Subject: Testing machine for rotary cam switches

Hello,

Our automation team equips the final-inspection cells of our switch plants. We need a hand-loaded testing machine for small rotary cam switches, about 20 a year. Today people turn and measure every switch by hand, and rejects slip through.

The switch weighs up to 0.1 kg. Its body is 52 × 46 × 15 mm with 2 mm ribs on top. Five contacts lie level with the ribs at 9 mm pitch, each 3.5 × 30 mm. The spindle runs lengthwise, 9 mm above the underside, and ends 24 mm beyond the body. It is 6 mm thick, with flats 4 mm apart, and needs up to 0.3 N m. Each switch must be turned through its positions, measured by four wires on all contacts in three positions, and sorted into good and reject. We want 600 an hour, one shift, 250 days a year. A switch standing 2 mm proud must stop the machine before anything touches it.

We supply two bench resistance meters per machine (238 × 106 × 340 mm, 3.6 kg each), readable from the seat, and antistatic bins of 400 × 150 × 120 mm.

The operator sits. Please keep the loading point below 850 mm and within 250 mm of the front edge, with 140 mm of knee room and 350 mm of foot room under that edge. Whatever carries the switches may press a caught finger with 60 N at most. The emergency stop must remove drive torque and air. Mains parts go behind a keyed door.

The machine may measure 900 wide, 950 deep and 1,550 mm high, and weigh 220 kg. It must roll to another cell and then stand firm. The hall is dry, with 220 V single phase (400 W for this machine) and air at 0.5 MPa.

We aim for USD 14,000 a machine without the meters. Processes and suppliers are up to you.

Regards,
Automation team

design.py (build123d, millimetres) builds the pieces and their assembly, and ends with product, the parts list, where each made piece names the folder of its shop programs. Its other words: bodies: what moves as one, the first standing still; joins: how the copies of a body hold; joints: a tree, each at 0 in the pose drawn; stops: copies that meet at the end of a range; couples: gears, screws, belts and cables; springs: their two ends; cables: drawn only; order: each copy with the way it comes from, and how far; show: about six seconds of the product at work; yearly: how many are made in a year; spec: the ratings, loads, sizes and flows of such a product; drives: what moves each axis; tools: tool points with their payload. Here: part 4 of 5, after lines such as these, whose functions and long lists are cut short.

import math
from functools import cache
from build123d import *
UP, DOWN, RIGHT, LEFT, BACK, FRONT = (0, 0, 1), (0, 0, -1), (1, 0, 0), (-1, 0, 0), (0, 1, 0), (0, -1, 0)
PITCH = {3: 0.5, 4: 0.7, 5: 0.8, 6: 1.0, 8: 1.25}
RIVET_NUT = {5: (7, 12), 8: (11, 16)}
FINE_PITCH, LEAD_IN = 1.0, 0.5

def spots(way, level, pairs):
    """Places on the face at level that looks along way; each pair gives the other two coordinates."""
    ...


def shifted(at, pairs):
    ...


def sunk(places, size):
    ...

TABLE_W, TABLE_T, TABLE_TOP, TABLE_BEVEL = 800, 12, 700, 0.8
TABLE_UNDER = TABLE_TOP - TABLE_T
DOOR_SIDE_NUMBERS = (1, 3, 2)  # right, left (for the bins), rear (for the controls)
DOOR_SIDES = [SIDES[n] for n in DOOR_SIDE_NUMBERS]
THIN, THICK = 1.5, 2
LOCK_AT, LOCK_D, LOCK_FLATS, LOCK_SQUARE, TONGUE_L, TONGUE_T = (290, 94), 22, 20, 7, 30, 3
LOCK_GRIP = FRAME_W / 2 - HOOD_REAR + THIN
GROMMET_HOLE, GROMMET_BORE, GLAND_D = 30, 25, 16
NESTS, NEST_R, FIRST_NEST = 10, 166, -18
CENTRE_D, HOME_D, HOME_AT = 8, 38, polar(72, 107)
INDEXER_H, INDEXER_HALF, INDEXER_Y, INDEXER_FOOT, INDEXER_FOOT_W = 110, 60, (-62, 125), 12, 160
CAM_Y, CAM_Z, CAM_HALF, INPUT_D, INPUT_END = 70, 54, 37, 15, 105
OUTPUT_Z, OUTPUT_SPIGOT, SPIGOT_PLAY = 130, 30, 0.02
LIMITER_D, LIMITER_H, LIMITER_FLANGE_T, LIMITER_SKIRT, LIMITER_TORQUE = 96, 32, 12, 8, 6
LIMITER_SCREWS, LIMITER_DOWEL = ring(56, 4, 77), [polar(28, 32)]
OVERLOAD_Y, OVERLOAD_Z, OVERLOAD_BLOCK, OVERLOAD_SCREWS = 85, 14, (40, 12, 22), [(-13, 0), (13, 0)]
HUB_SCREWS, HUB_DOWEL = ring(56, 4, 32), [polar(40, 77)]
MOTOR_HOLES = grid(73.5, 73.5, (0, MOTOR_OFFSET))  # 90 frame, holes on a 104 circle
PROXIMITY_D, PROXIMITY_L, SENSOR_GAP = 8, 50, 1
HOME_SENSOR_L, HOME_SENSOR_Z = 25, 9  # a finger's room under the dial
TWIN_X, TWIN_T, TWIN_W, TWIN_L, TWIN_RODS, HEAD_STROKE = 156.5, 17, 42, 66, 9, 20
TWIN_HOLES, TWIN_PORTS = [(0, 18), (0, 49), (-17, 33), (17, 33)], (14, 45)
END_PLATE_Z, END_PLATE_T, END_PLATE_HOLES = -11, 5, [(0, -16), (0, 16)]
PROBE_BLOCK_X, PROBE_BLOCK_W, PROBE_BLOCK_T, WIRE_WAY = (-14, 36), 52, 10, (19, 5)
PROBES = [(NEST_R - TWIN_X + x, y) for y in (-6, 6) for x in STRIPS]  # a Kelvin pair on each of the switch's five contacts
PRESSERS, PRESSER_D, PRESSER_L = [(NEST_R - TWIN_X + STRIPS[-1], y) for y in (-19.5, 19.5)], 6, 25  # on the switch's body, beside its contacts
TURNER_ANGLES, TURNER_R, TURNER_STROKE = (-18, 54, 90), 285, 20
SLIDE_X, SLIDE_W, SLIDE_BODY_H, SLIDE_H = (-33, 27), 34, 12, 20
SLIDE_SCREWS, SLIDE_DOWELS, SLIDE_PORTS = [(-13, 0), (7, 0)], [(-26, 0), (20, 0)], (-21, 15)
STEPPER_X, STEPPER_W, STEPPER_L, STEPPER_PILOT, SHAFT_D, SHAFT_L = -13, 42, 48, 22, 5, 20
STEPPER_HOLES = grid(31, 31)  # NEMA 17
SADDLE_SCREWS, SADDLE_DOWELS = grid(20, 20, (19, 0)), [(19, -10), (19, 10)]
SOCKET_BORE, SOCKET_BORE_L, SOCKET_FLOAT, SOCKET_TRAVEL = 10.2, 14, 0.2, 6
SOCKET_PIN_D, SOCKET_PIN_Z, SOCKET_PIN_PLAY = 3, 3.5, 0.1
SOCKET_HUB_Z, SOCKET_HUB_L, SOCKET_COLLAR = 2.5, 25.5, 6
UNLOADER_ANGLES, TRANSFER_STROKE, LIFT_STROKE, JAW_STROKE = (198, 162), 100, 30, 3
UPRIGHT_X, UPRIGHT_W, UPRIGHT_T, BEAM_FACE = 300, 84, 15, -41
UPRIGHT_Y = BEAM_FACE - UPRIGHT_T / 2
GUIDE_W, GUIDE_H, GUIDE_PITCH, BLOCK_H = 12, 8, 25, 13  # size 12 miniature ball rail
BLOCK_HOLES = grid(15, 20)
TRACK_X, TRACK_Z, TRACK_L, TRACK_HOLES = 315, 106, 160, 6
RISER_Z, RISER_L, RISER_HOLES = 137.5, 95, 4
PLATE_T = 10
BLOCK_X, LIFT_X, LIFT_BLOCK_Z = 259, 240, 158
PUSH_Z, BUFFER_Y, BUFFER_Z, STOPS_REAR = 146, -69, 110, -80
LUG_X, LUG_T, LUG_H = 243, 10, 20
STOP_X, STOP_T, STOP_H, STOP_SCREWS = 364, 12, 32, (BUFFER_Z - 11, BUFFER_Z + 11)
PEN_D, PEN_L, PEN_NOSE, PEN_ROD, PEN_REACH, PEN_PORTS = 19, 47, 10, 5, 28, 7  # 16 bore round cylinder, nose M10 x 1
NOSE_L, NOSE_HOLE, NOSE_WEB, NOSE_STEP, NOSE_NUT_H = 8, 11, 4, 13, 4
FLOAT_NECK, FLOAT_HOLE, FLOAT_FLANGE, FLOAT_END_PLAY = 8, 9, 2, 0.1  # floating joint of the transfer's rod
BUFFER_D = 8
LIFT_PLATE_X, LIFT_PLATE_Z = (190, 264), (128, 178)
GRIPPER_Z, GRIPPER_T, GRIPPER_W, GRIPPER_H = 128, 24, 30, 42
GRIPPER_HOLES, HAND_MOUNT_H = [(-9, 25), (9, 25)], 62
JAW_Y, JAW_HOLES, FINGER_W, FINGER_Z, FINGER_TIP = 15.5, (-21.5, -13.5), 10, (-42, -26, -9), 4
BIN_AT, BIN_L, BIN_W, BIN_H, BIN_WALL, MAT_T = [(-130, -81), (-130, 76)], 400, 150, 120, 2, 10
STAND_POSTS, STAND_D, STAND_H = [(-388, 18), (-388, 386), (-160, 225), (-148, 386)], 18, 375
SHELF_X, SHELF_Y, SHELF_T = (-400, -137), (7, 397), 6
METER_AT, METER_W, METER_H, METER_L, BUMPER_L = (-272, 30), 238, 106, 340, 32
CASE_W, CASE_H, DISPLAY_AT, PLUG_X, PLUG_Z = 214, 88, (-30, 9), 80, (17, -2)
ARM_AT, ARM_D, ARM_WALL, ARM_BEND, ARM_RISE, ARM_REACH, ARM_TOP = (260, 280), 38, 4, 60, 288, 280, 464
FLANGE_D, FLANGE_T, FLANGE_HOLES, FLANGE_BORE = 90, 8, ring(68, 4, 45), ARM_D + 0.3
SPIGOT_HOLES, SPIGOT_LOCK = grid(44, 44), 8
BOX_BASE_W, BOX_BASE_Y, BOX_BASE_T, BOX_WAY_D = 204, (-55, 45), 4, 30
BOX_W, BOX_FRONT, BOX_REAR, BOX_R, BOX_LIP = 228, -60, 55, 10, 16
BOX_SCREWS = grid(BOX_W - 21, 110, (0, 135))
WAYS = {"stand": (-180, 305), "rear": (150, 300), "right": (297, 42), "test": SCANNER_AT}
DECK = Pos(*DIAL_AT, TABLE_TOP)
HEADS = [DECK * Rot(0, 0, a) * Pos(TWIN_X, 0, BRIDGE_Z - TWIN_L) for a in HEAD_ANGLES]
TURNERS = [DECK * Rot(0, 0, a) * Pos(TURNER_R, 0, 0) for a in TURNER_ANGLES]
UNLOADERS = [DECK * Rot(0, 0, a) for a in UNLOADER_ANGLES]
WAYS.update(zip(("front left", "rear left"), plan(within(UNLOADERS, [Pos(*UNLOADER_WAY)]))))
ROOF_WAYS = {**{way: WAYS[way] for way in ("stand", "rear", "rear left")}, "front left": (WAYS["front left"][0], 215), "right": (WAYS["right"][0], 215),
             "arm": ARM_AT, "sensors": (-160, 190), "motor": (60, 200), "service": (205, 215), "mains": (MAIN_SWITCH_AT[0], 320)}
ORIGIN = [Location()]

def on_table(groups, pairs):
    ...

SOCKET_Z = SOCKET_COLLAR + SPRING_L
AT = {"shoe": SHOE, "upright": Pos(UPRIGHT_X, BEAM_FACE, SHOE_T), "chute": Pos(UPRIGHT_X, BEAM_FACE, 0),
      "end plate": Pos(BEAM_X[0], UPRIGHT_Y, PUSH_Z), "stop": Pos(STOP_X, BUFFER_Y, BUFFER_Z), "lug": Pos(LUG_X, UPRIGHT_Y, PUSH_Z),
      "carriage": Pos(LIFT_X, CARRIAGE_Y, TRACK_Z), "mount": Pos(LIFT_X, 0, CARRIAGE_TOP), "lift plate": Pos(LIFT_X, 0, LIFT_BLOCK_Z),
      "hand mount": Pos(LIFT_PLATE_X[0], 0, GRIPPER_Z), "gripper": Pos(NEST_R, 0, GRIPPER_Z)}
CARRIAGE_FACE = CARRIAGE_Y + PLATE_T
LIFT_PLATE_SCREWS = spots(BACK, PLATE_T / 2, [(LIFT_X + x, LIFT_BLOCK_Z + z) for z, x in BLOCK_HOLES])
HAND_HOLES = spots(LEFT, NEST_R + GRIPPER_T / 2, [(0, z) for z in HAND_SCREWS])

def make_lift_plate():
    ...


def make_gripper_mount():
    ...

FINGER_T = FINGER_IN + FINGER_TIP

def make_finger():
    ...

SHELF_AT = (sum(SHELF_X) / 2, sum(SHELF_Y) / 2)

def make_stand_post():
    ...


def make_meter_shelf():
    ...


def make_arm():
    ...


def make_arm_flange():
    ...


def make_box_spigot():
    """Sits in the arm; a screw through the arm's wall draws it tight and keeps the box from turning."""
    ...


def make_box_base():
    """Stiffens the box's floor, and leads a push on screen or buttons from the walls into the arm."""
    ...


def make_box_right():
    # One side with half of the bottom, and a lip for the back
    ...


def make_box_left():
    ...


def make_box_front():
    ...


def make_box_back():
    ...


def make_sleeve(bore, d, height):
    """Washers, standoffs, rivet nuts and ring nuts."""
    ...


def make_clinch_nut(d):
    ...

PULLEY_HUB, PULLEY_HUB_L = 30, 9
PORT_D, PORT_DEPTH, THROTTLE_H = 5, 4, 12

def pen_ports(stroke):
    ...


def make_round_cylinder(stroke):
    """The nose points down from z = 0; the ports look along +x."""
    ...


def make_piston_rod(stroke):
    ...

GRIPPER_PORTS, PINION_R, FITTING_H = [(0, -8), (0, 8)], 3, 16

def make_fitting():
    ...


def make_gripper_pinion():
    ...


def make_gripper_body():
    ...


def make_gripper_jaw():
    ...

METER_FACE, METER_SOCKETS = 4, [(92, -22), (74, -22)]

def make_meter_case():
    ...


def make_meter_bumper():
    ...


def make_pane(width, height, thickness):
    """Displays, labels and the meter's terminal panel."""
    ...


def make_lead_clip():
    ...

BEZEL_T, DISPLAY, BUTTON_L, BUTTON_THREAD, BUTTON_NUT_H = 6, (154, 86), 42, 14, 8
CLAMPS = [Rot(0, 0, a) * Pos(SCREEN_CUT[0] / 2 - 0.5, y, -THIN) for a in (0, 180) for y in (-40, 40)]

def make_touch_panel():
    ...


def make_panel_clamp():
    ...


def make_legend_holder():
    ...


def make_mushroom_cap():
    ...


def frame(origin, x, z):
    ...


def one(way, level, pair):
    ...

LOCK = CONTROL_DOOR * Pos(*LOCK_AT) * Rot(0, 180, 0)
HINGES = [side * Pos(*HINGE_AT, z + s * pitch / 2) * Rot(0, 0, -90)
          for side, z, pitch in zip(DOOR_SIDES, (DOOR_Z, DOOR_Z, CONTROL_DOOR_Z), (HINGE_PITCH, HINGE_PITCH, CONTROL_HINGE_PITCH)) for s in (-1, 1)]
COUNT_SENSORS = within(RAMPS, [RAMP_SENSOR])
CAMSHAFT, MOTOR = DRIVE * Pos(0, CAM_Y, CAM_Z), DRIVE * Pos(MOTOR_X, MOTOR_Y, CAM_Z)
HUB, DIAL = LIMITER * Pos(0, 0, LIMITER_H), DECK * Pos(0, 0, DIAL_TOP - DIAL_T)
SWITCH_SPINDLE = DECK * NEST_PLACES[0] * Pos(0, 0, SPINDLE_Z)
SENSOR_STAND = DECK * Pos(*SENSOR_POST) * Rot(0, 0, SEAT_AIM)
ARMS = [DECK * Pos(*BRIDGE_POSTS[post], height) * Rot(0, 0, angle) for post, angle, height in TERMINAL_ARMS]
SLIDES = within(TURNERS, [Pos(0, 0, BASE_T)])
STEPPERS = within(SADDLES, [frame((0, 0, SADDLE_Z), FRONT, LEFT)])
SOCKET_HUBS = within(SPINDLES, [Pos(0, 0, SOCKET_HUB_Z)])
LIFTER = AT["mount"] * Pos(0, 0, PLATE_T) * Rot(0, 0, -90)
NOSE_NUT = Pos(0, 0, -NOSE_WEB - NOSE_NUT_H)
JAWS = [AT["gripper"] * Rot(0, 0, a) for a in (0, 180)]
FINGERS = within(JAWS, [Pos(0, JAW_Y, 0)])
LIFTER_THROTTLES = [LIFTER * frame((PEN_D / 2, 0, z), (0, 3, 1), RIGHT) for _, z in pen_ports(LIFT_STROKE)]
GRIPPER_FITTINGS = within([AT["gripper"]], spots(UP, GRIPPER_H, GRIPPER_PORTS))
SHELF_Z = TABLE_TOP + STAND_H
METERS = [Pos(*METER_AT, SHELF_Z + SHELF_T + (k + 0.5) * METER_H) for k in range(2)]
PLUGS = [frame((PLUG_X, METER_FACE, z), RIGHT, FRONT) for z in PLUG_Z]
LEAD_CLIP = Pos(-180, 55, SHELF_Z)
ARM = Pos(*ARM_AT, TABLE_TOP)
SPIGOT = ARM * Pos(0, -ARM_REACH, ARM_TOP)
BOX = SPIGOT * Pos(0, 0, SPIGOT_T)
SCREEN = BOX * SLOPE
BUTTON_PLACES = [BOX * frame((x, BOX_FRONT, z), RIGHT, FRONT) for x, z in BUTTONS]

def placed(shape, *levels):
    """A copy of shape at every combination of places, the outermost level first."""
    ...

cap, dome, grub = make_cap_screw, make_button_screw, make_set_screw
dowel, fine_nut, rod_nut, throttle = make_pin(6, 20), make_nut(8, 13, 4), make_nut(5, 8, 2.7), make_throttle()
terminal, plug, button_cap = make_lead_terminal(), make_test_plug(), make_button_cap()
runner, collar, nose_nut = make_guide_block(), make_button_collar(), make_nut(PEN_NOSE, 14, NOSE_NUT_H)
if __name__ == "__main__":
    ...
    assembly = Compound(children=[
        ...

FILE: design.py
        *placed(make_round_cylinder(LIFT_STROKE), UNLOADERS, LIFTER),  # Lift cylinder
        *placed(make_piston_rod(LIFT_STROKE), UNLOADERS, LIFTER),  # Lift rod
        *placed(rod_nut, UNLOADERS, Pos(LIFT_X, 0, LIFT_PLATE_Z[1])),  # Lift rod nut
        *placed(nose_nut, UNLOADERS, LIFTER * NOSE_NUT),  # Lift nose nut
        *placed(throttle, UNLOADERS, LIFTER_THROTTLES),  # Lift throttle
        *placed(make_lift_plate(), UNLOADERS, AT["lift plate"]),  # Lift plate
        *placed(cap(3, 10), UNLOADERS, sunk(LIFT_PLATE_SCREWS, 3)),  # Lift plate screw
        *placed(make_gripper_mount(), UNLOADERS, AT["hand mount"]),  # Gripper mount
        *placed(cap(4, 16), UNLOADERS, sunk(HAND_HOLES, 4)),  # Gripper mount screw
        *placed(make_gripper_body(), UNLOADERS, AT["gripper"]),  # Gripper
        *placed(make_gripper_jaw(), UNLOADERS, JAWS),  # Gripper jaw
        *placed(make_gripper_pinion(), UNLOADERS, AT["gripper"]),  # Gripper pinion
        *placed(cap(3, 30), UNLOADERS, AT["gripper"], spots(LEFT, -GRIPPER_T / 2, GRIPPER_HOLES)),  # Gripper screw
        *placed(make_fitting(), UNLOADERS, GRIPPER_FITTINGS),  # Gripper fitting
        *placed(make_finger(), UNLOADERS, FINGERS),  # Finger
        *placed(cap(3, 16), UNLOADERS, FINGERS, sunk(spots(BACK, FINGER_T, [(0, z) for z in JAW_HOLES]), 3)),  # Finger screw

        *placed(make_stand_post(), spots(UP, TABLE_TOP, STAND_POSTS)),  # Stand post
        *placed(cap(6, 20), spots(DOWN, TABLE_UNDER, STAND_POSTS)),  # Stand screw
        Pos(*SHELF_AT, SHELF_Z) * make_meter_shelf(),  # Meter shelf-1
        *placed(cap(6, 16), spots(UP, SHELF_Z + SHELF_T, STAND_POSTS)),  # Shelf screw
        LEAD_CLIP * make_lead_clip(),  # Lead clip-1
        *placed(make_meter_case(), METERS),  # Meter
        *placed(make_meter_bumper(), METERS, [Location(), Pos(0, METER_L, 0) * Rot(0, 0, 180)]),  # Meter bumper
        *placed(make_pane(104, 60, 1.5), METERS, frame((DISPLAY_AT[0], METER_FACE + 2.5, DISPLAY_AT[1]), RIGHT, FRONT)),  # Meter display
        *placed(make_pane(38, 26, 1), METERS, frame((PLUG_X + 1, METER_FACE + 1, -25), RIGHT, FRONT)),  # Meter terminal cover
        *placed(plug, METERS, PLUGS[0]),  # Red test plug
        *placed(plug, METERS, PLUGS[1]),  # Black test plug

        ARM * make_arm(),  # Arm-1
        ARM * make_arm_flange(),  # Arm flange-1
        *placed(cap(6, 16), ARM, spots(UP, FLANGE_T, FLANGE_HOLES)),  # Arm screw
        SPIGOT * make_box_spigot(),  # Box spigot-1
        SPIGOT * one(FRONT, -ARM_D / 2, (0, -SPIGOT_LOCK)) * dome(5, 10),  # Spigot lock screw-1
        *placed(dome(5, 12), SPIGOT, spots(DOWN, 0, SPIGOT_HOLES)),  # Spigot screw
        BOX * Pos(0, 0, THIN) * make_box_base(),  # Box base-1
        BOX * make_box_left(),  # Box left-1
        BOX * make_box_right(),  # Box right-1
        BOX * make_box_front(),  # Box front-1
        *placed(make_clinch_nut(5), BOX, spots(UP, THIN + BOX_BASE_T, SPIGOT_HOLES)),  # Base clinch nut
        *placed(make_clinch_nut(4), BOX, spots(FRONT, BOX_REAR - THIN, BOX_SCREWS)),  # Box clinch nut
        BOX * Pos(0, BOX_REAR, 0) * make_box_back(),  # Box back-1
        *placed(dome(4, 8), BOX, spots(BACK, BOX_REAR + THIN, BOX_SCREWS)),  # Box screw
        SCREEN * make_touch_panel(),  # Touch panel-1
        SCREEN * Pos(0, 3, BEZEL_T - 3) * make_pane(DISPLAY[0] + 4, DISPLAY[1] + 4, 1.5),  # Touch screen-1
        *placed(make_panel_clamp(), SCREEN, CLAMPS),  # Panel clamp
        *placed(make_legend_holder(), BUTTON_PLACES),  # Legend holder
        *placed(make_pane(26, 11, 0.6), BUTTON_PLACES, Pos(0, 22.5, 1)),  # Legend plate
        BUTTON_PLACES[0] * collar,  # Start collar-1
        BUTTON_PLACES[0] * button_cap,  # Start button-1
        BUTTON_PLACES[1] * collar,  # Stop collar-1
        BUTTON_PLACES[1] * button_cap,  # Stop button-1
        BUTTON_PLACES[2] * collar,  # Emergency collar-1
        BUTTON_PLACES[2] * make_mushroom_cap(),  # Emergency stop-1
        *placed(make_sleeve(22, 30, BUTTON_NUT_H), BUTTON_PLACES, Pos(0, 0, -THIN - BUTTON_NUT_H)),  # Button nut
    ])


def xyz(place, *point):
    return [round(v, 2) for v in (place * Pos(*point) if point else place).position]


def heading(place, way):
    return [round(b - a, 5) for a, b in zip(place.position, (place * Pos(*way)).position)]


def of(k, *kinds):
    """The copies of group k; a kind is a name, or a name with its number of copies in each group."""
    kinds = [kind if isinstance(kind, tuple) else (kind, 1) for kind in kinds]
    return [f"{name}-{k * count + n + 1}" for name, count in kinds for n in range(count)]


def each(*kinds):
    return of(0, *kinds)


# Pieces

CREAM, ALU, BRIGHT, BLACK, DARK = "#d6d2b8 paint", "#b4b8b5 aluminium", "#c9cccd nickel", "blackened steel", "#17181a plastic"
STEEL, SHEET, ALLOY, ACETAL, BAR_STEEL = "mild steel S235", "steel DC01", "aluminium 6061-T6", "acetal (POM)", "steel C45"

MADE = [
    (STEEL, CREAM, ["Corner post", "Bottom rail", "Top rail", "Cross rail", "Caster plate", "Arm", "Arm flange", "Box base"]),
    (SHEET, CREAM, ["Floor sheet", "Partition", "Bay cheek", "Front panel", "Door", "Control hood", "Control door", "Rear panel", "Bin tray", "Box left", "Box right", "Box front", "Box back"]),
    ("galvanised steel DX51D", "zinc steel", ["Mounting plate", "Cam guard", "Belt guard"]),
    (STEEL, BRIGHT, ["Table plate"]),
    (STEEL, BLACK, ["Drive plate", "Motor bracket", "Timing cam"]),
    (BAR_STEEL, BLACK, ["Drive spacer", "Dial hub", "Box spigot"]),
    (BAR_STEEL, "#a9aca6 nickel", ["Plate post", "Sensor post", "Stand post"]),
    (ALLOY, "aluminium", ["Dial", "Curved plate", "Sensor bar", "Meter shelf"]),
    (ALLOY, ALU, ["Head bracket", "Terminal arm", "Turner base", "Turner saddle", "Switch keeper", "Unloader shoe", "Unloader upright", "Cylinder plate", "Stop block", "Drive lug", "Carriage", "Lift plate", "Gripper mount", "Overload block"]),
    (ALLOY, "#202122 aluminium", ["Lift mount"]),
    (ACETAL, "#f3f0dd plastic", ["Nest", "Probe block"]),
    (ACETAL, DARK, ["Hole cover"]),
    ("stainless steel 303", "stainless steel", ["Turner socket", "Socket hub"]),
    ("stainless steel 304", "stainless steel", ["Chute", "Part slide", "Slide wing", "Hub sleeve", "Socket spring"]),
    ("alloy steel 42CrMo4", BRIGHT, ["Finger"]),
]
STANDARD = {
    "ISO4762 M3x8": ["Saddle screw", "Hole cover screw"],
    "ISO4762 M3x10": ["Terminal screw", "Transfer rail screw", "Carriage screw", "Lift rail screw", "Lift plate screw"],
    "ISO4762 M3x12": ["Stepper screw", "Part sensor screw", "Probe block screw", "Keeper screw"], "ISO4762 M3x16": ["Seat sensor screw", "Finger screw"], "ISO4762 M3x20": ["Head cylinder screw"], "ISO4762 M3x30": ["Gripper screw"],
    "ISO4762 M4x6": ["Earth screw"], "ISO4762 M4x12": ["Slide screw", "Nest screw"], "ISO4762 M4x14": ["Lug screw", "Guard screw"],
    "ISO4762 M4x16": ["Gripper mount screw"], "ISO4762 M4x20": ["Lift mount screw"], "ISO4762 M4x25": ["Overload block screw"], "ISO4762 M4x30": ["Stop block screw"],
    "ISO4762 M5x10": ["Roof screw", "Rear screw"], "ISO4762 M5x12": ["Cylinder plate screw"], "ISO4762 M5x16": ["Sensor bar screw", "Head bracket screw"],
    "ISO4762 M6x12": ["Caster screw", "Turner base screw"], "ISO4762 M6x16": ["Gearmotor screw", "Dial screw", "Upright screw", "Shelf screw", "Arm screw"],
    "ISO4762 M6x20": ["Bracket screw", "Shoe screw", "Stand screw"], "ISO4762 M6x25": ["Limiter screw", "Hub screw"],
    "ISO4762 M8x16": ["Table screw"], "ISO4762 M8x20": ["Drive plate screw", "Indexer screw"], "ISO4762 M8x25": ["Post screw"],
    "ISO7380 M4x8": ["Top hat screw", "Box screw"], "ISO7380 M4x10": ["Part slide screw", "Slide wing screw"], "ISO7380 M5x10": ["Panel screw", "Deck screw", "Mounting screw", "Spigot lock screw", "Tongue screw"],
    "ISO7380 M5x12": ["Knob screw", "Spigot screw"], "ISO7380 M8x16": ["Spacer screw", "Curved plate screw"], "TAPPING 3.5x9.5": ["Catch screw"],
    "ISO4026 M3x5": ["Socket set screw"], "ISO4026 M4x6": ["Pulley set screw"], "ISO4026 M5x6": ["Terminal arm set screw"], "ISO4026 M5x8": ["Timing set screw"],
    "ISO2338 3x14": ["Socket pin"], "ISO2338 4x10": ["Saddle dowel"], "ISO2338 4x12": ["Nest dowel", "Slide dowel"], "ISO2338 6x14": ["Hub dowel", "Limiter dowel"],
    "ISO2338 6x20": ["Indexer dowel", "Turner dowel", "Shoe dowel", "Upright dowel"],
    "ISO4032 M3": ["Count sensor nut"], "ISO4032 M4": ["Chute nut", "Earth nut"], "ISO4035 M5": ["Lift rod nut"], "ISO4035 M6": ["Presser nut"],
    "ISO4035 M8x1": ["Dwell switch nut", "Home sensor nut", "Overload switch nut", "Absorber nut"], "ISO7089 M6": ["Bracket washer"],
    "CLINCH M4": ["Rail clinch nut", "Box clinch nut", "Guard clinch nut"], "CLINCH M5": ["Roof clinch nut", "Rear clinch nut", "Partition clinch nut", "Base clinch nut"],
    "STANDOFF M5x12": ["Standoff"], "STUD M3x12": ["Count sensor stud"], "STUD M4x12": ["Earth stud"], "STUD M4x20": ["Chute stud"], "INSERT M4x8": ["Nest insert"], "GLAND M16": ["Gland"],
}
PLATED = ("Table screw", "Head bracket screw", "Shelf screw", "Earth screw")


def thread(places, d, depth, male=False, pitch=None):
    return [{"male": male, "d": d, "pitch": pitch or PITCH[d], "from": xyz(p), "to": xyz(p, 0, 0, -depth)} for p in places]


def bought(name, finish, material, grams, *threads):
    return {"bought": name, "finish": finish, "material": material, "grams": grams, **({"threads": sum(threads, [])} if threads else {})}


def round_cylinder(kind, stroke, grams):
    name = f"round air cylinder, bore 16, stroke {stroke}, double acting, with two reed switches 24 V"
    return {f"{kind} cylinder": bought(name, "#aaab98 stainless steel", "stainless steel", grams, thread(ORIGIN, PEN_NOSE, NOSE_L, True, FINE_PITCH), thread(spots(RIGHT, PEN_D / 2, pen_ports(stroke)), PORT_D, PORT_DEPTH)),
            f"{kind} rod": bought(name, "chrome", "stainless steel", grams // 3, thread([Pos(0, 0, 17 - PEN_REACH)], PEN_ROD, 17, True)),
            f"{kind} nose nut": bought("cylinder nose nut M10 x 1", "zinc steel", "steel", 3, thread([Pos(0, 0, NOSE_NUT_H)], PEN_NOSE, NOSE_NUT_H, pitch=FINE_PITCH))}


def ball_rail(kind, length):
    name = f"miniature ball rail MGN12C, {length} long"
    return {f"{kind} rail": bought(name, "#2c2d2c steel", "steel", round(0.65 * length)), f"{kind} runner": bought(name, "steel", "steel", 34, thread(spots(UP, BLOCK_H, BLOCK_HOLES), 3, 4))}


def barrel_sensor(name, length):
    return bought(name, "nickel", "brass", round(0.36 * length), thread([Pos(0, 0, -3)], PROXIMITY_D, length - 3, True, FINE_PITCH))


def push_button(kind, cap, name, colour):
    return {f"{kind} collar": bought(name, "#2a2b2c plastic" if kind == "Start" else "chrome", "PA6", 22, thread(ORIGIN, 22, BUTTON_THREAD, True, FINE_PITCH)), cap: bought(name, colour, "PC", 6)}


INDEXER = "cam indexer gearbox, 70 centres, 10 stops, 270 degree motion, 60 N m"
GEARMOTOR = "gear motor 90 W 3 x 220 V 1350 rpm, 15:1, 6.8 N m, with spring brake"
LIMITER_UNIT = f"ball-detent torque limiter for an indexer's flange, set to {LIMITER_TORQUE} N m, engages again in one position"
PROXIMITY = "inductive proximity switch M8 x 1, 24 V, range 2"
QUARTER_TURN = "quarter-turn cabinet lock 22, double-bit key"
ISOLATOR = "enclosed main switch, 2 poles, 230 V 20 A, with cord grip and padlock handle"
TWIN = "twin-rod air cylinder, bore 10, stroke 20, with two reed switches 24 V"
SLIDE = "slide table air cylinder, twin bore 8, stroke 20, with two reed switches 24 V"
STEPPER = "closed-loop stepper motor NEMA 17, 0.45 N m, 2 A, with 1000-line encoder and index"
GRIPPER = "parallel gripper air cylinder with rack and pinion, bore 16, stroke 6, with two reed switches 24 V"
METER = "half-rack resistance meter 220 V 15 W, with Kelvin plugs"
TOUCH = "touch panel 7 inch 24 V 6 W"
HINGE = "weld-on lift-off hinge 60"
WORKPIECE = "rotary cam switch under test"
GREY, PALE = "#8d9194 plastic", "#dcdcd6 plastic"
THROTTLE = bought("exhaust throttle M5 for tube 4", "#e6e6dc plastic", "brass", 5, thread(ORIGIN, PORT_D, PORT_DEPTH - 0.5, True))
BOUGHT = {
    "Caster": bought("levelling caster, size 60, 250 kg", DARK, "aluminium", 750),
    "Table rivet nut": bought("flush rivet nut M8", "zinc steel", "steel", 6, thread([Pos(0, 0, RIVET_NUT[8][1])], 8, RIVET_NUT[8][1])),
    "Panel rivet nut": bought("flush rivet nut M5", "zinc steel", "steel", 2, thread([Pos(0, 0, RIVET_NUT[5][1])], 5, RIVET_NUT[5][1])),
    "Hinge leaf": bought(HINGE, CREAM, STEEL, 30), "Hinge flap": bought(HINGE, CREAM, STEEL, 27),
    "Door knob": bought("knob 26, M5", "#eeeee6 plastic", "PA6", 12, thread(spots(DOWN, 0, [(0, 0)]), 5, 12)),
    "Door catch": bought("magnetic door catch 40 N", PALE, "PA6", 25),
    "Lock body": bought(QUARTER_TURN, "chrome", "zinc", 30, thread(ORIGIN, LOCK_D, LOCK_GRIP - 0.5, True, 1.5)),
    "Lock core": bought(QUARTER_TURN, "chrome", "zinc", 16, thread(spots(DOWN, -LOCK_GRIP - TONGUE_T + 0.2, [(0, 0)]), 5, 11.8)),
    "Lock nut": bought("lock nut M22 x 1.5", "zinc steel", "steel", 10, thread([Pos(0, 0, 5)], LOCK_D, 5, pitch=1.5)), "Lock tongue": bought("tongue for a quarter-turn lock", "zinc steel", "steel", 14),
    "Bin": bought(f"antistatic parts bin {BIN_L} x {BIN_W} x {BIN_H}", "#0c0c0d plastic", "PP", 360), "Bin mat": bought("antistatic foam mat, 10 thick", "#2a2a2c rubber", "foam", 25),
    "Main switch": bought(ISOLATOR, "#e5c400 plastic", "PC", 230, thread(spots(DOWN, 0, [(0, 0)]), GLAND_D, 10, pitch=1.5)), "Main switch knob": bought(ISOLATOR, "#e8232a plastic", "PA6", 18),
    "Top hat rail": bought("top-hat rail EN 60715 35 x 7.5, 600 long", "zinc steel", "steel", 210),
    "Breaker": bought("residual current breaker, 2 poles, C10, 30 mA, 230 V", PALE, "PA6", 210),
    "Safety relay": bought("safety relay 24 V, 2 channels, monitored manual reset, 4 contacts 6 A", "#e5c400 plastic", "PA6", 190),
    "Contactor": bought("contactor 9 A, 3 poles, coil 24 V, with mirror contact", GREY, "PA6", 480),
    "Inverter": bought("inverter 200 W, 220 V single phase to 3 x 220 V 1.6 A, with safe torque off and brake relay", "#303336 plastic", "PC", 700),
    "Power supply": bought("power supply 220 V to 24 V 5 A 120 W", "aluminium", "aluminium", 600),
    "Controller": bought("programmable controller 24 V, 48 inputs, 24 transistor outputs, 3 pulse axes", "#4b4f54 plastic", "PC", 800),
    "Stepper driver": bought("closed-loop stepper driver 24 V 3 A", DARK, "aluminium", 210),
    "Terminal strip": bought("terminal blocks 2.5 mm2, with earth terminals and 2 A fuses for the 24 V branches", GREY, "PA6", 190),
    "Valve island": bought("valve island, twelve 5/2 solenoid valves 24 V 0.6 W, tube 4, four of them on regulators set to 0.2 MPa, with silencers", "aluminium", "aluminium", 1450),
    "Air unit": bought("filter regulator with gauge, pressure switch and soft-start dump valve 24 V", "#c4c8c8 paint", "aluminium", 620),
    "Scanner": bought("relay scanner 24 V 2 W, 15 Kelvin points to 2 meters, serial control", "#4b4f54 paint", "aluminium", 220),
    "Gland nut": bought("gland lock nut M16 x 1.5", GREY, "PA6", 2, thread([Pos(0, 0, 5)], GLAND_D, 5, pitch=1.5)),
    "Cable bush": bought("rubber cable bush 30 x 25", "black rubber", "rubber", 4), "Grommet": bought("rubber grommet 8 x 4", "black rubber", "rubber", 0.3),
    "Roof grommet": bought("rubber grommet 30 x 25", "black rubber", "rubber", 2),
    "Lead bush": bought("rubber cable bush 8.5 x 6", "black rubber", "rubber", 0.7), "Mains plug": bought("mains plug with earth pin, 250 V 10 A", DARK, "PVC", 45),
    "Earth lug": bought("ring terminal M4 for the earth wire, 2.5 mm2", "tin", "copper", 2),
    "Indexer housing": bought(INDEXER, "#9ea5a8 paint", "cast iron", 6300, thread(spots(UP, INDEXER_H, shifted((0, OVERLOAD_Y), OVERLOAD_SCREWS)), 4, 9)), "Indexer cover": bought(INDEXER, "#9ea5a8 paint", "cast iron", 440),
    "Bearing cover": bought(INDEXER, "#9ea5a8 paint", "cast iron", 325), "Cover seal ring": bought(INDEXER, "black rubber", "rubber NBR", 1),
    "Input oil seal": bought(INDEXER, "black rubber", "rubber NBR", 5), "Output oil seal": bought(INDEXER, "black rubber", "rubber NBR", 16),
    "Small bearing cup": bought(INDEXER, "steel", "steel", 45), "Small bearing cone": bought(INDEXER, "steel", "steel", 80),
    "Large bearing cup": bought(INDEXER, "steel", "steel", 95), "Large bearing cone": bought(INDEXER, "steel", "steel", 180),
    "Input shaft": bought(INDEXER, "steel", "steel", 600), "Globoidal cam": bought(INDEXER, "steel", "steel", 1330),
    "Cam lock nut": bought(INDEXER, BLACK, "steel", 33), "Turret lock nut": bought(INDEXER, BLACK, "steel", 19), "Cam follower": bought(INDEXER, "chrome", "steel", 19),
    "Turret": bought(INDEXER, "steel", "steel", 1980, thread(spots(UP, OUTPUT_Z, LIMITER_SCREWS), 6, 15)),
    "Limiter hub": bought(LIMITER_UNIT, BLACK, "steel", 1000), "Limiter flange": bought(LIMITER_UNIT, "steel", "steel", 620, thread(spots(UP, LIMITER_H, HUB_SCREWS), 6, 11)),
    "Gearmotor": bought(GEARMOTOR, "#7e878d paint", "aluminium", 5300, thread(spots(RIGHT, 0, MOTOR_HOLES), 6, 14)), "Gearmotor shaft": bought(GEARMOTOR, "steel", "steel", 90),
    "Pulley key": bought("parallel key DIN 6885 A 5 x 5 x 22", "steel", "steel", 4), "Timing key": bought("parallel key DIN 6885 A 5 x 5 x 12", "steel", "steel", 2),
    "Timing spacer": bought("spacer sleeve 15 x 22 x 18", "zinc steel", "steel", 28),
    "Pulley": bought("timing pulley HTD 24-5M-15, bore 15 with keyway", "aluminium", "aluminium", 52, thread(spots(BACK, PULLEY_HUB / 2, [(0, PULLEY_HUB_L / 2)]), 4, (PULLEY_HUB - INPUT_D) / 2)),
    "Belt": bought("timing belt HTD 400-5M-15", "black rubber", "rubber", 22),
    "Dwell switch": barrel_sensor(PROXIMITY, PROXIMITY_L), "Overload switch": barrel_sensor(PROXIMITY, PROXIMITY_L),
    "Home sensor": barrel_sensor("diffuse photoelectric sensor M8 x 1, 24 V, range 50", HOME_SENSOR_L),
    "Switch body": bought(WORKPIECE, DARK, "PA6", 34), "Switch contact": bought(WORKPIECE, "#e4dcc0 nickel", "brass", 1), "Switch spindle": bought(WORKPIECE, "#ecece4 plastic", "PA6", 3),
    "Part sensor": bought("flat photoelectric sensor 24 V, range set to 125", GREY, "PBT-GF30", 6), "Count sensor": bought("flat photoelectric sensor 24 V, range set to 80", GREY, "PBT-GF30", 6),
    "Seat sensor": bought("laser distance sensor 24 V, spot 0.5, window set from 330 to 400", "#3f8fe0 plastic", "PBT-GF30", 14),
    "Orange terminal": bought("lever terminal, 10 poles in two tiers, orange", "#c4641e plastic", "PA6", 7), "Red terminal": bought("lever terminal, 10 poles in two tiers, red", "#d03a22 plastic", "PA6", 7),
    "Cable tie": bought("cable tie 4 wide", "#f4f1ea plastic", "PA6", 1), "Post band": bought("cable tie 4 wide", "#f4f1ea plastic", "PA6", 1),
    "Head cylinder": bought(TWIN, "#a9aca2 aluminium", "aluminium", 105, thread(spots(FRONT, -TWIN_W / 2, [(0, z) for z in TWIN_PORTS]), PORT_D, PORT_DEPTH)),
    "Head ram": bought(TWIN, "chrome", "steel", 40, thread(spots(DOWN, END_PLATE_Z, END_PLATE_HOLES), 3, END_PLATE_T)), "Head bumper": bought(TWIN, DARK, "acetal (POM)", 3),
    "Probe": bought("short spring test probe, travel 4, 2 N, 5 A, gold plated, in a press-ring socket 2.36", "gold", "brass", 0.2),
    "Presser": bought("spring plunger M6, stroke 5, 12 N, with acetal pin", "stainless steel", "stainless steel", 4, thread([Pos(0, 0, PRESSER_L - PROBE_BLOCK_T - 1)], PRESSER_D, PRESSER_L, True)),
    "Slide cylinder": bought(SLIDE, ALU, "aluminium", 85, thread(spots(DOWN, 0, SLIDE_SCREWS), 4, 8), thread(spots(BACK, SLIDE_W / 2, [(x, 6) for x in SLIDE_PORTS]), PORT_D, PORT_DEPTH)),
    "Slide table": bought(SLIDE, ALU, "aluminium", 65, thread(spots(UP, SLIDE_H, [(STEPPER_X + x, y) for x, y in SADDLE_SCREWS]), 3, 6.5)),
    "Stepper motor": bought(STEPPER, "#1d1f1e paint", "steel", 370, thread(spots(UP, 0, STEPPER_HOLES), 3, 5)), "Stepper shaft": bought(STEPPER, "steel", "steel", 9),
    **{f"{kind} throttle": THROTTLE for kind in ("Head", "Slide", "Transfer", "Lift")},
    "Gripper fitting": bought("push-in fitting M5 for tube 4", "#e6e6dc plastic", "brass", 3, thread(ORIGIN, PORT_D, PORT_DEPTH - 0.5, True)),
    **round_cylinder("Transfer", TRANSFER_STROKE, 90), **round_cylinder("Lift", LIFT_STROKE, 54), **ball_rail("Transfer", TRACK_L), **ball_rail("Lift", RISER_L),
    "Floating nut": bought("flanged nut M5 of a floating rod joint", "stainless steel", "stainless steel", 3, thread(spots(DOWN, 0, [(0, 0)]), PEN_ROD, (LUG_T + FLOAT_END_PLAY) / 2 + FLOAT_FLANGE)),
    "Shock absorber": bought("shock absorber M8 x 1, stroke 6", BLACK, "steel", 14, thread([Pos(0, 0, -4)], BUFFER_D, 36, True, FINE_PITCH)),
    "Gripper": bought(GRIPPER, "#cfd1c8 aluminium", "aluminium", 100, thread(spots(UP, GRIPPER_H, GRIPPER_PORTS), PORT_D, PORT_DEPTH)),
    "Gripper jaw": bought(GRIPPER, "steel", "steel", 12, thread(spots(BACK, JAW_Y, [(0, z) for z in JAW_HOLES]), 3, 6)),
    "Gripper pinion": bought(GRIPPER, "steel", "steel", 1.5),
    "Lead clip": bought("self-adhesive cable clip", DARK, "PA6", 4),
    "Meter": bought(METER, "#d9d8d4 paint", "steel", 3100), "Meter bumper": bought(METER, "#55595c plastic", "TPE", 190), "Meter display": bought(METER, "#2b3433 plastic", "PC", 40),
    "Meter terminal cover": bought(METER, "#85898a plastic", "PC", 2), "Red test plug": bought(METER, "#ee2230 plastic", "PA6", 18), "Black test plug": bought(METER, DARK, "PA6", 18),
    "Touch panel": bought(TOUCH, "#4a4e54 plastic", "PC", 480), "Touch screen": bought(TOUCH, "#71849a plastic", "PC", 60), "Panel clamp": bought("panel clamp clip", DARK, "PA6", 3),
    "Legend holder": bought("legend holder 22 with plate", DARK, "PA6", 2), "Legend plate": bought("legend holder 22 with plate", "#d9c9c0 plastic", "PC", 0.2),
    **push_button("Start", "Start button", "push button 22, green, two contacts 24 V 3 A", "#0c9a4a plastic"), **push_button("Stop", "Stop button", "push button 22, red, one contact 24 V 3 A", "#e8232a plastic"),
    **push_button("Emergency", "Emergency stop", "emergency stop button 22, mushroom 40, latching, two contacts 24 V 3 A", "#e8232a plastic"),
    "Button nut": bought("ring nut M22 x 1", DARK, "PA6", 3, thread([Pos(0, 0, BUTTON_NUT_H)], 22, BUTTON_NUT_H, pitch=FINE_PITCH)),
}
PIECES = {**{name: {"folder": name.lower().replace(" ", "_"), "material": material, "finish": finish} for material, finish, names in MADE for name in names},
          **{name: {"bought": size, **({"finish": BLACK} if size.startswith(("ISO4762", "ISO4026")) and name not in PLATED else {})} for size, names in STANDARD.items() for name in names}, **BOUGHT}
PIECES["Spigot lock screw"]["finish"] = BLACK
PIECES["Table plate"]["threads"] = thread(spots(UP, 0, on_table([DECK], [HOME_AT])), PROXIMITY_D, TABLE_T, pitch=FINE_PITCH)
PIECES["Lift plate"]["threads"] = thread([Pos(0, 0, LIFT_PLATE_Z[1] - LIFT_BLOCK_Z)], PEN_ROD, 11)
PIECES["Overload block"]["threads"] = thread(spots(BACK, OVERLOAD_BLOCK[1] / 2, [(0, OVERLOAD_Z)]), PROXIMITY_D, OVERLOAD_BLOCK[1], pitch=FINE_PITCH)
PIECES["Stop block"]["threads"] = thread(spots(LEFT, 0, [(0, 0)]), BUFFER_D, STOP_T, pitch=FINE_PITCH)
PIECES["Cylinder plate"]["threads"] = thread(spots(RIGHT, 0, [(BUFFER_Y - UPRIGHT_Y, BUFFER_Z - PUSH_Z)]), BUFFER_D, PLATE_T, pitch=FINE_PITCH)

# Bodies, joints and drives

SWITCH_PARTS = each("Switch body", ("Switch contact", 5))
DIAL_INDEXER = each("Turret", "Turret lock nut", "Large bearing cone", ("Cam follower", NESTS)) + ["Small bearing cone-3"]
CAM_INDEXER = each("Input shaft", "Globoidal cam", ("Cam lock nut", 2), ("Small bearing cone", 2))
FIXED_INDEXER = each("Indexer housing", "Indexer cover", ("Bearing cover", 2), ("Cover seal ring", 2), ("Input oil seal", 2), ("Small bearing cup", 3), "Large bearing cup", "Output oil seal")
BODIES = {
    "frame": each("Table plate"),
    "dial": DIAL_INDEXER + SWITCH_PARTS + each("Limiter hub", "Limiter flange", ("Limiter screw", 4), "Limiter dowel", "Dial hub", ("Hub screw", 4), ("Hub dowel", 2), "Dial", ("Dial screw", 6),
                                               "Hole cover", ("Hole cover screw", 2), ("Nest", NESTS), ("Nest insert", 2 * NESTS), ("Nest screw", 2 * NESTS), ("Nest dowel", 2 * NESTS)),
    "camshaft": CAM_INDEXER + each("Pulley", "Pulley key", "Pulley set screw", "Timing cam", "Timing key", "Timing spacer", "Timing set screw"),
    "motor shaft": each("Gearmotor shaft") + of(1, "Pulley", "Pulley key", "Pulley set screw"),
    "switch spindle": each("Switch spindle"),
}
JOINTS, DRIVES, STOPS, SPRINGS = [], [], [], []


def joint(name, kind, on, place, way, travel=None, **more):
    JOINTS.append({"name": name, "type": kind, "on": on, "moves": name, "at": xyz(place), "axis": heading(place, way), **({"range": [0, travel]} if travel else {}), **more})


def drive(name, by, rated, peak, speed, **more):
    DRIVES.append({"joint": name, "by": by, "rated": rated, "peak": peak, "speed": speed, **more})


joint("dial", "hinge", "frame", DIAL, UP)
joint("camshaft", "hinge", "frame", CAMSHAFT, RIGHT)
joint("motor shaft", "hinge", "frame", MOTOR, RIGHT)
joint("switch spindle", "hinge", "dial", SWITCH_SPINDLE, RIGHT)
# The gear motor gives 6.8 N m x 270 / 36 / 1.76 (modified sine) x 0.76 efficiency = 22 N m; the limiter passes 6, or 36 N at the nests, and a step takes 1.6.
# Cylinders at 0.5 MPa, transfers and lifts at 0.2: rated is the pull, peak the push.
drive("dial", each("Gearmotor", "Gearmotor shaft"), LIMITER_TORQUE, LIMITER_TORQUE, 127, brake=True)
# The cam steps the dial in three quarters of its turn and locks it in the last; the couple gives the mean ratio
COUPLES = [{"follows": "camshaft", "drive": "dial", "ratio": NESTS, "between": ["Globoidal cam-1", "Cam follower-1"], "unit": True},
           {"follows": "motor shaft", "drive": "camshaft", "between": ["Pulley-2", "Pulley-1"], "belt": "Belt-1"}]
for k in range(3):
    head, turner, spindle, socket, door = (f"{name} {k + 1}" for name in ("head", "turner", "spindle", "socket", "door"))
    BODIES[head] = of(k, "Head ram", "Head bumper", "Probe block", ("Probe block screw", 2), ("Probe", len(PROBES)), ("Presser", 2), ("Presser nut", 2))
    BODIES[turner] = of(k, "Slide table", "Turner saddle", ("Saddle screw", 4), ("Saddle dowel", 2), "Stepper motor", ("Stepper screw", 4))
    BODIES[spindle] = of(k, "Stepper shaft", "Socket hub", "Socket spring", "Socket pin", "Socket set screw")
    BODIES[socket] = of(k, "Turner socket")
    leaf = of(k, "Door", "Door knob", "Knob screw") if k < 2 else each("Control door", "Lock body", "Lock nut")
    BODIES[door] = leaf + of(k, ("Hinge flap", 2)) + of(k + 4, "Earth stud", "Earth lug", "Earth nut")
    joint(head, "slide", "frame", HEADS[k] * Pos(0, TWIN_RODS, 6), DOWN, HEAD_STROKE)
    joint(turner, "slide", "frame", SLIDES[k] * Pos(0, 0, SLIDE_BODY_H + 2), LEFT, TURNER_STROKE)
    joint(spindle, "hinge", turner, STEPPERS[k], DOWN)
    joint(socket, "slide", spindle, SOCKET_HUBS[k] * Pos(0, 0, SOCKET_Z + SOCKET_PIN_Z), DOWN, SOCKET_TRAVEL)
    shut = {"holds_by": of(k, "Door catch", "Door")} if k < 2 else {"holds_by": each("Lock tongue", "Control hood"), "after": {"lock": 90}}
    joint(door, "hinge", "frame", HINGES[2 * k], UP, 180, **shut)
    STOPS += [{"joint": socket, "at": end, "between": of(k, "Turner socket", "Socket pin")} for end in (0, SOCKET_TRAVEL)]
    SPRINGS.append({"copy": f"Socket spring-{k + 1}", "from": [spindle, xyz(SOCKET_HUBS[k], 0, 0, SOCKET_COLLAR)], "to": [socket, xyz(SOCKET_HUBS[k], 0, 0, SOCKET_Z)]})
    drive(head, of(k, "Head cylinder", "Head ram"), 50, 78, 150)
    drive(turner, of(k, "Slide cylinder", "Slide table"), 38, 50, 150)
    drive(spindle, of(k, "Stepper motor", "Stepper shaft"), 0.35, 0.45, 360)
BODIES["turner 1"] += each("Switch keeper", ("Keeper screw", 2))
BODIES["lock"] = each("Lock core", "Lock tongue", "Tongue screw")
joint("lock", "hinge", "door 3", LOCK, DOWN, 90, holds_by=each("Lock body", "Lock core"))
for k, station in enumerate(UNLOADERS):
    transfer, lift, front, rear, pinion = (f"{name} {k + 1}" for name in ("transfer", "lift", "front jaw", "rear jaw", "pinion"))
    BODIES[transfer] = of(k, "Transfer runner", "Transfer rod", ("Floating nut", 2), "Carriage", ("Carriage screw", 4), "Drive lug", ("Lug screw", 2), "Lift rail", ("Lift rail screw", RISER_HOLES),
                          "Lift mount", ("Lift mount screw", 2), "Lift cylinder", "Lift nose nut", ("Lift throttle", 2))
    BODIES[lift] = of(k, "Lift runner", "Lift rod", "Lift rod nut", "Lift plate", ("Lift plate screw", 4), "Gripper mount", ("Gripper mount screw", 2), "Gripper", ("Gripper screw", 2), ("Gripper fitting", 2))
    joint(transfer, "slide", "frame", station * Pos(BLOCK_X, BEAM_FACE + GUIDE_H / 2, TRACK_Z), RIGHT, TRANSFER_STROKE)
    joint(lift, "slide", transfer, station * Pos(LIFT_X, CARRIAGE_FACE + GUIDE_H / 2, LIFT_BLOCK_Z), DOWN, LIFT_STROKE)
    for side, jaw in enumerate((front, rear)):
        BODIES[jaw] = of(2 * k + side, "Gripper jaw", "Finger", ("Finger screw", 2))
        joint(jaw, "slide", lift, station * JAWS[side] * Pos(0, 12, -4), FRONT, JAW_STROKE)
    BODIES[pinion] = of(k, "Gripper pinion")
    joint(pinion, "hinge", lift, station * AT["gripper"], DOWN)
    COUPLES += [{"follows": pinion, "drive": front, "ratio": 1 / math.radians(PINION_R), "between": BODIES[pinion] + BODIES[front][:1], "unit": True},
                {"follows": rear, "drive": pinion, "ratio": math.radians(PINION_R), "between": BODIES[rear][:1] + BODIES[pinion], "unit": True}]
    STOPS += [{"joint": transfer, "at": end, "between": [f"Drive lug-{k + 1}", absorber]} for end, absorber in zip((0, TRANSFER_STROKE), of(k, ("Shock absorber", 2)))]
    drive(transfer, of(k, "Transfer cylinder", "Transfer rod"), 36, 40, 300)
    drive(lift, of(k, "Lift cylinder", "Lift rod"), 36, 40, 200)
    drive(front, [f"Gripper-{k + 1}", f"Gripper jaw-{2 * k + 1}"], 30, 30, 30)

# Joins; welds are MIG on the frame and arm, TIG stitches on sheet.
# Screws in the drive, the dial and the stations go in with thread locker, which is not listed

JOINS = []


def join(how, base, *others):
    JOINS.extend([other, base, how] for other in others)


RAIL_UNITS = each("Breaker", "Safety relay", "Contactor", "Inverter", "Power supply", "Controller", ("Stepper driver", 3), "Terminal strip")
for k in range(4):
    after = (k + 1) % 4
    join("weld", f"Corner post-{k + 1}", *of(k, "Bottom rail", "Top rail", "Caster plate"), *of(after, "Bottom rail", "Top rail"))
    join("weld", f"Bottom rail-{k + 1}", "Floor sheet-1", f"Caster plate-{k + 1}")
    join("crimp", f"Top rail-{k + 1}", *of(k, ("Table rivet nut", 2)))
join("weld", "Cross rail-1", "Top rail-2", "Top rail-4")
join("crimp", "Cross rail-1", *each(("Panel rivet nut", 3)))
join("weld", "Floor sheet-1", *each("Partition", "Control hood", ("Bay cheek", 2)))
join("weld", "Partition-1", "Control hood-1")
join("weld", "Rear panel-1", "Corner post-2", "Corner post-3", "Top rail-3")
join("weld", "Top rail-2", "Bay cheek-1")
join("weld", "Top rail-4", "Bay cheek-2")
join("press", "Floor sheet-1", *each(("Earth stud", 4)))
join("press", "Control hood-1", *each(("Roof clinch nut", 4)))
join("snap", "Control hood-1", *each(("Roof grommet", len(ROOF_WAYS))))
join("press", "Rear panel-1", *each(("Rear clinch nut", 4)))
join("snap", "Front panel-1", "Grommet-1")
join("press", "Front panel-1", "Earth stud-8")
join("press", "Partition-1", *each(("Partition clinch nut", 2), ("Standoff", 4)))
join("press", "Mounting plate-1", *each(("Rail clinch nut", 3)))
join("snap", "Top hat rail-1", *RAIL_UNITS)
join("weld", "Front panel-1", *each(("Bin tray", 2)))
join("press", "Table plate-1", *each(("Cable bush", len(WAYS) + 1), "Lead bush", ("Turner dowel", 6), ("Shoe dowel", 4)))
join("press", "Drive plate-1", "Indexer dowel-1")
join("press", "Indexer housing-1", "Indexer dowel-2")
join("press", "Belt guard-1", *of(0, ("Guard clinch nut", 2)))
join("press", "Cam guard-1", *of(1, ("Guard clinch nut", 2)))
join("rests", "Indexer housing-1", "Hub sleeve-1")
join("press", "Dial hub-1", "Hub dowel-2")
join("press", "Limiter hub-1", "Limiter dowel-1")
join("press", "Dial-1", *each(("Nest dowel", 2 * NESTS)))
join("rests", "Nest-1", "Switch body-1")
join("tie", "Plate post-1", *each(("Cable tie", 3)))
join("tie", "Sensor post-1", "Post band-1")
join("tie", "Plate post-3", "Post band-2")
for k in range(NESTS):
    join("press", f"Nest-{k + 1}", *of(k, ("Nest insert", 2)))
for k, door in enumerate(each(("Door", 2), "Control door")):
    join("weld", f"Corner post-{DOOR_SIDE_NUMBERS[k] + 1}", *of(k, ("Hinge leaf", 2)))
    join("weld", door, *of(k, ("Hinge flap", 2)))
    join("press", door, *of(k + 4, "Earth stud"))
for k in range(3):
    join("press", f"Probe block-{k + 1}", *of(k, ("Probe", len(PROBES))))
    join("press", f"Turner base-{k + 1}", *of(2 * k, "Slide dowel"))
    join("press", f"Turner saddle-{k + 1}", *of(2 * k, "Saddle dowel"))
    join("press", f"Socket hub-{k + 1}", *of(k, "Socket pin"))
for k in range(2):
    join("press", f"Chute-{k + 1}", *of(k, ("Chute stud", 2)))
    join("press", f"Unloader upright-{k + 1}", *of(k, ("Upright dowel", 2)))
    join("press", f"Part slide-{k + 1}", *of(k, ("Count sensor stud", 2)))
    join("rests", f"Bin tray-{k + 1}", *of(k, "Bin"))
    join("rests", f"Bin-{k + 1}", *of(k, "Bin mat"))
join("rests", "Meter shelf-1", "Meter bumper-1", "Meter bumper-2")
join("rests", "Meter bumper-1", "Meter bumper-3")
join("rests", "Meter bumper-2", "Meter bumper-4")
join("glue", "Meter shelf-1", "Lead clip-1")
join("weld", "Arm-1", "Arm flange-1")
join("press", "Box base-1", *each(("Base clinch nut", 4)))
join("weld", "Box left-1", "Box right-1")
for k, half in enumerate(("Box left-1", "Box right-1")):
    join("weld", half, "Box front-1", "Box base-1")
    join("press", half, *of(k, ("Box clinch nut", 2)))
join("clamp", "Touch panel-1", *each(("Panel clamp", 4)))

# Order of assembly


def put(copies, way=None, travel=60, place=Location(), **more):
    return {"put": copies, **({"from": heading(place, way), "travel": travel} if way else {}), **more}


def group(name, *steps):
    return {"group": name, "steps": list(steps)}


def fitted(k, place, *steps):
    """Steps of group k, each a way in the group's own axes and the kinds that come that way together."""
    return [put(of(k, *kinds), way, place=place) for way, *kinds in steps]


def frame_steps():
    return [
        group("floor", put(each("Floor sheet")), put(each(("Earth stud", 4)), DOWN)), put(["@floor"]),
        *[put(of(k, "Bottom rail"), DOWN) for k in range(4)], put(each(("Corner post", 4)), UP), put(each(("Caster plate", 4)), DOWN),
        group("partition", put(each("Partition")), put(each(("Partition clinch nut", 2)), DOWN), put(each(("Standoff", 4)), FRONT)), put(["@partition"], UP, 600),
        group("hood", put(each("Control hood")), put(each(("Roof clinch nut", 4)), DOWN, 300)), put(["@hood"], UP, 600),
        group("rear panel", put(each("Rear panel")), put(each(("Rear clinch nut", 4)), FRONT)), put(["@rear panel"], BACK),
        put(each(("Bay cheek", 2)), UP, 600), *[put(of(k, "Top rail"), UP) for k in range(4)], put(each("Cross rail"), UP),
        put(each(("Table rivet nut", 8)), UP), put(each(("Panel rivet nut", 3)), DOWN), put(each(("Caster", 4)), DOWN), put(each(("Caster screw", 16)), DOWN),
        *[put(of(k, kind), path=[[0, 0, -30], heading(side, (0, -60, 0))]) for k, side in enumerate(DOOR_SIDES[:2]) for kind in ("Door catch", ("Catch screw", 2))]]


def control_steps():
    return [
        group("control plate", put(each("Mounting plate")), put(each(("Rail clinch nut", 3)), FRONT), put(each("Top hat rail"), BACK), put(each(("Top hat screw", 3)), BACK), put(RAIL_UNITS, BACK)),
        put(["@control plate"], BACK, 420), put(each(("Mounting screw", 4)), BACK), *[put(each(kind), path=[[0, 0, 30], [0, 220, 0]]) for kind in ("Earth lug", "Earth nut")],
        put(each(("Roof grommet", len(ROOF_WAYS))), UP, 20), put(each("Valve island", "Scanner"), UP, 320), put(each(("Roof screw", 4)), UP),
        put(each("Air unit"), BACK), put(each("Main switch", "Main switch knob"), BACK), put(each(("Rear screw", 4)), BACK, 80), put(each(("Gland", 3)), FRONT), put(each(("Gland nut", 2)), BACK, 12),
        *[put(of(k + 1, kind), path=[[0, 0, 30], heading(side, (0, -60, 0))]) for k, side in enumerate(DOOR_SIDES) for kind in ("Earth lug", "Earth nut")],
        group("front panel", put(each("Front panel")), put(["Earth stud-8"], DOWN), put(each(("Bin tray", 2)), UP), put(each("Grommet"), UP)),
        put(["@front panel"], FRONT, 560), put(each(("Panel screw", 3)), path=[[0, 0, -40], [0, 80, 0], [0, 0, 160]]), put(each(("Deck screw", 2)), UP), put(["Earth lug-8"], UP), put(["Earth nut-8"], UP)]


def drive_steps():
    return [group("belt guard", put(each("Belt guard")), put(of(0, ("Guard clinch nut", 2)), path=[[0, 0, 10], [-30, 0, 0]])), group(
        "cam guard", put(each("Cam guard")), put(of(1, ("Guard clinch nut", 2)), path=[[0, 0, 10], [50, 0, 0]]), put(each("Dwell switch"), FRONT),
        put(["Dwell switch nut-1"], FRONT), put(["Dwell switch nut-2"], path=[[0, 24, 0], [60, 0, 0]])), group(
        "limiter", put(each("Limiter hub", "Limiter flange")), put(each("Limiter dowel"), DOWN)), group(
        "indexer", put(FIXED_INDEXER + CAM_INDEXER + DIAL_INDEXER), put(["Indexer dowel-2"], DOWN)), group(
        "drive", put(each("Drive plate")), put(["Indexer dowel-1"], UP), put(["@indexer"], UP), put(each(("Indexer screw", 4)), UP, 120),
        put(each("Motor bracket"), RIGHT, 130), put(each(("Bracket washer", 4)), DOWN), put(each(("Bracket screw", 4)), DOWN), put(each("Gearmotor", "Gearmotor shaft"), LEFT), put(each(("Gearmotor screw", 4)), RIGHT),
        put(each(("Drive spacer", 4)), UP), put(each(("Drive plate screw", 4)), DOWN), put(each(("Pulley key", 2)), UP), put(each(("Pulley", 2)), RIGHT), put(each(("Pulley set screw", 2)), BACK, 20), put(each("Belt"), in_place="wound"),
        put(each("Timing spacer"), LEFT), put(each("Timing key"), UP), put(each("Timing cam"), LEFT), put(each("Timing set screw"), BACK, 20),
        put(["@belt guard"], RIGHT, 70), put(["@cam guard"], LEFT, 90), put(each(("Guard screw", 4)), DOWN),
        put(["@limiter"], UP), put(each(("Limiter screw", 4)), UP), put(each("Hub sleeve"), UP, 80),
        put(each("Overload block"), UP), put(each(("Overload block screw", 2)), UP), put(each("Overload switch"), BACK), put(each("Overload switch nut"), BACK))]

def table_steps():
    slides = [group(f"slide {k + 1}", *fitted(k, sensor, (None, "Part slide")), put(of(k, ("Count sensor stud", 2)), DOWN, 20, sensor), *fitted(k, sensor, (UP, "Count sensor"), (UP, ("Count sensor nut", 2))))
              for k, sensor in enumerate(COUNT_SENSORS)]
    return [*drive_steps(), *slides, group(
        "table", put(each("Table plate")), put(each(("Cable bush", len(WAYS)), ("Turner dowel", 6), ("Shoe dowel", 4)), UP), put(each("Home sensor"), UP), put(each("Home sensor nut"), UP),
        put([f"Cable bush-{len(WAYS) + 1}", "Lead bush-1", "Earth lug-9"], DOWN), put(each("Earth screw"), DOWN),
        put(each(("Plate post", 3), "Sensor post", ("Stand post", 4)), UP), put(each(("Post screw", 4), ("Stand screw", 4)), DOWN), put(["@drive"], DOWN, 200), put(each(("Spacer screw", 4)), UP),
        put(each("Slide wing"), DOWN), put(each(("Slide wing screw", 2)), DOWN),
        put(["@slide 1"], DOWN), put(["@slide 2"], DOWN), put(each(("Part slide screw", 4)), DOWN)),
        put(["@table"], UP, 200), put(each(("Table screw", 8)), UP), *fitted(0, SENSOR_STAND, (RIGHT, "Seat sensor"), (RIGHT, ("Seat sensor screw", 2)))]


def dial_steps():
    return [
        group("hub", put(each("Dial hub")), put(["Hub dowel-2"], UP)), put(["Hub dowel-1"], UP), put(["@hub"], UP), put(each(("Hub screw", 4)), UP, 80),
        *[group(f"nest {k + 1}", put(of(k, "Nest")), put(of(k, ("Nest insert", 2)), DOWN)) for k in range(NESTS)],
        group("dial", put(each("Dial")), put(each(("Nest dowel", 2 * NESTS)), UP), *[put([f"@nest {k + 1}"], UP) for k in range(NESTS)], put(each(("Nest screw", 2 * NESTS)), DOWN),
              put(each("Hole cover"), UP), put(each(("Hole cover screw", 2)), UP)),
        put(["@dial"], UP, 420), put(each(("Dial screw", 6)), UP), put(SWITCH_PARTS + each("Switch spindle"), UP)]


def turner_steps(k):
    name, socket, stepper, saddle, base = (f"{part} {k + 1}" for part in ("turner", "socket", "stepper", "saddle", "base"))
    place = TURNERS[k]
    steps = [put(of(k, "Slide cylinder", "Slide table")), put(of(2 * k + 1, "Slide dowel"), DOWN), put([f"@{base}"], DOWN)]
    steps += fitted(k, place, (DOWN, ("Slide screw", 2)), (BACK, ("Slide throttle", 2)))
    steps += [put(of(2 * k + 1, "Saddle dowel"), UP), put([f"@{saddle}"], UP), put(of(k, ("Saddle screw", 4)), UP), put([f"@{stepper}"], RIGHT, 70, place), put(of(k, ("Stepper screw", 4)), LEFT, place=place)]
    if k == 0:
        steps += fitted(k, place, (UP, "Switch keeper"), (UP, ("Keeper screw", 2)))
    return [group(socket, *fitted(k, place, (None, "Socket hub"), (LEFT, "Socket spring"), (LEFT, "Turner socket"), (UP, "Socket pin"))),
            group(stepper, put(of(k, "Stepper motor", "Stepper shaft")), put([f"@{socket}"], LEFT, place=place), put(of(k, "Socket set screw"), UP)),
            group(saddle, put(of(k, "Turner saddle")), put(of(2 * k, "Saddle dowel"), DOWN)),
            group(base, put(of(k, "Turner base")), put(of(2 * k, "Slide dowel"), UP)),
            group(name, *steps), put([f"@{name}"], UP, 200), put(of(k, ("Turner base screw", 2)), UP)]


def unloader_steps(k):
    name, place = f"unloader {k + 1}", UNLOADERS[k]

    def rail(kind, holes, covered, shift):
        """The runner is slid aside for the screws that it covers."""
        screws = of(k, (f"{kind} rail screw", holes))
        return [put(of(k, f"{kind} rail", f"{kind} runner"), BACK, place=place), put([s for s in screws if s not in screws[covered]], BACK, place=place),
                put(screws[covered], BACK, place=place, aside={f"{kind} runner-{k + 1}": heading(place, shift)})]

    steps = fitted(k, place, (None, "Unloader upright"), (DOWN, ("Upright dowel", 2)), (DOWN, "Unloader shoe"), (DOWN, ("Upright screw", 2)))
    steps += [group(f"chute {k + 1}", *fitted(k, place, (None, "Chute"), (BACK, ("Chute stud", 2)))), put([f"@chute {k + 1}"], BACK, place=place), put(of(k, ("Chute nut", 2)), FRONT, place=place)]
    steps += rail("Transfer", TRACK_HOLES, slice(2), (50, 0, 0)) + fitted(
        k, place, (BACK, "Carriage"), (BACK, ("Carriage screw", 4)),
        (LEFT, "Cylinder plate"), (LEFT, ("Cylinder plate screw", 2)), (LEFT, "Transfer cylinder", "Transfer rod"), (RIGHT, "Transfer nose nut"), (UP, ("Transfer throttle", 2)))
    steps += fitted(2 * k, place, (RIGHT, "Floating nut")) + fitted(k, place, (RIGHT, "Drive lug"), (BACK, ("Lug screw", 2))) + fitted(2 * k + 1, place, (RIGHT, "Floating nut"))
    steps += fitted(k, place, (FRONT, "Stop block"), (FRONT, ("Stop block screw", 2)))
    for side, way in enumerate((LEFT, RIGHT)):
        steps += fitted(2 * k + side, place, (way, "Shock absorber"), (way, "Absorber nut"))
    lifter = group(f"lifter {k + 1}", *fitted(k, place, (None, "Lift mount"), (UP, "Lift cylinder", "Lift rod"), (DOWN, "Lift nose nut")))
    steps += rail("Lift", RISER_HOLES, slice(2, None), (0, 0, -45)) + [lifter, put([f"@lifter {k + 1}"], UP)] + fitted(
        k, place, (UP, ("Lift mount screw", 2)), (FRONT, ("Lift throttle", 2)),
        (DOWN, "Lift rod nut"), (DOWN, "Lift plate"), (BACK, ("Lift plate screw", 4)), (LEFT, "Gripper mount"), (LEFT, ("Gripper mount screw", 2)),
        (LEFT, "Gripper", ("Gripper jaw", 2), "Gripper pinion"), (LEFT, ("Gripper screw", 2)), (UP, ("Gripper fitting", 2)))
    for side, way in enumerate((BACK, FRONT)):
        steps += fitted(2 * k + side, place, (way, "Finger"), (way, ("Finger screw", 2)))
    return [group(name, *steps), put([f"@{name}"], UP, 300), put(of(k, ("Shoe screw", 2)), UP)]


def head_steps():
    steps = [put(each("Curved plate"))]
    for k, place in enumerate(HEADS):
        steps += [group(f"probes {k + 1}", *fitted(k, place, (None, "Probe block"), (DOWN, ("Probe", len(PROBES))), (UP, ("Presser", 2)), (UP, ("Presser nut", 2))))]
        steps += fitted(k, place, (DOWN, "Head bracket"), (UP, ("Head bracket screw", 2)), (LEFT, "Head cylinder", "Head ram", "Head bumper"), (LEFT, ("Head cylinder screw", 4)))
        steps += [put(of(k, ("Head throttle", 2)), FRONT, 15, place), put([f"@probes {k + 1}"], DOWN), put(of(k, ("Probe block screw", 2)), DOWN)]
    steps += fitted(0, ORIGIN[0], (UP, "Sensor bar"), (UP, ("Sensor bar screw", 2)), (DOWN, "Part sensor"), (DOWN, ("Part sensor screw", 2)))
    return [group("heads", *steps), put(["@heads"], UP, 200), put(each(("Curved plate screw", 3)), UP)]


def fitting_steps():
    steps = []
    for k, terminal in ((1, "Orange terminal-2"), (0, "Orange terminal-1"), (2, "Red terminal-1")):
        steps += [put(of(k, "Terminal arm"), UP, 130), put(of(k, "Terminal arm set screw"), LEFT, 20, ARMS[k]), put([terminal], UP), put(of(k, ("Terminal screw", 2)), UP)]
    return steps + [put(each(("Cable tie", 3), ("Post band", 2)), in_place="tied")]


def box_steps():
    steps = [group(half, put([f"Box {half}-1"]), put(of(k, ("Box clinch nut", 2)), FRONT, 20)) for k, half in enumerate(("left", "right"))]
    steps += [group("box base", put(each("Box base")), put(each(("Base clinch nut", 4)), UP)), put(["@left"]), put(["@right"], RIGHT), put(["@box base"], FRONT, 120), put(each("Box front"), FRONT),
              put(each("Box spigot"), DOWN), put(each(("Spigot screw", 4)), DOWN), put(each("Touch panel", "Touch screen"), UP, place=SCREEN)]
    for k, side in enumerate((1, -1)):
        steps += [put(of(k, ("Panel clamp", 2)), path=[heading(SCREEN, (3 * side, 0, 0)), heading(SCREEN, (0, 0, -31)), [-30 * side, 0, 0], [0, 120, 0]])]
    for k, (kind, cap) in enumerate((("Start", "Start button"), ("Stop", "Stop button"), ("Emergency", "Emergency stop"))):
        steps += [put(of(k, "Legend holder", "Legend plate"), FRONT), put(each(f"{kind} collar", cap), FRONT), put(of(k, "Button nut"), BACK, 130)]
    return [group("arm", put(each("Arm")), put(each("Arm flange"), DOWN)), put(["@arm"], UP), put(each(("Arm screw", 4)), UP),
            group("operator box", *steps), put(["@operator box"], UP), put(each("Spigot lock screw"), FRONT), put(each("Box back"), BACK), put(each(("Box screw", 4)), BACK)]
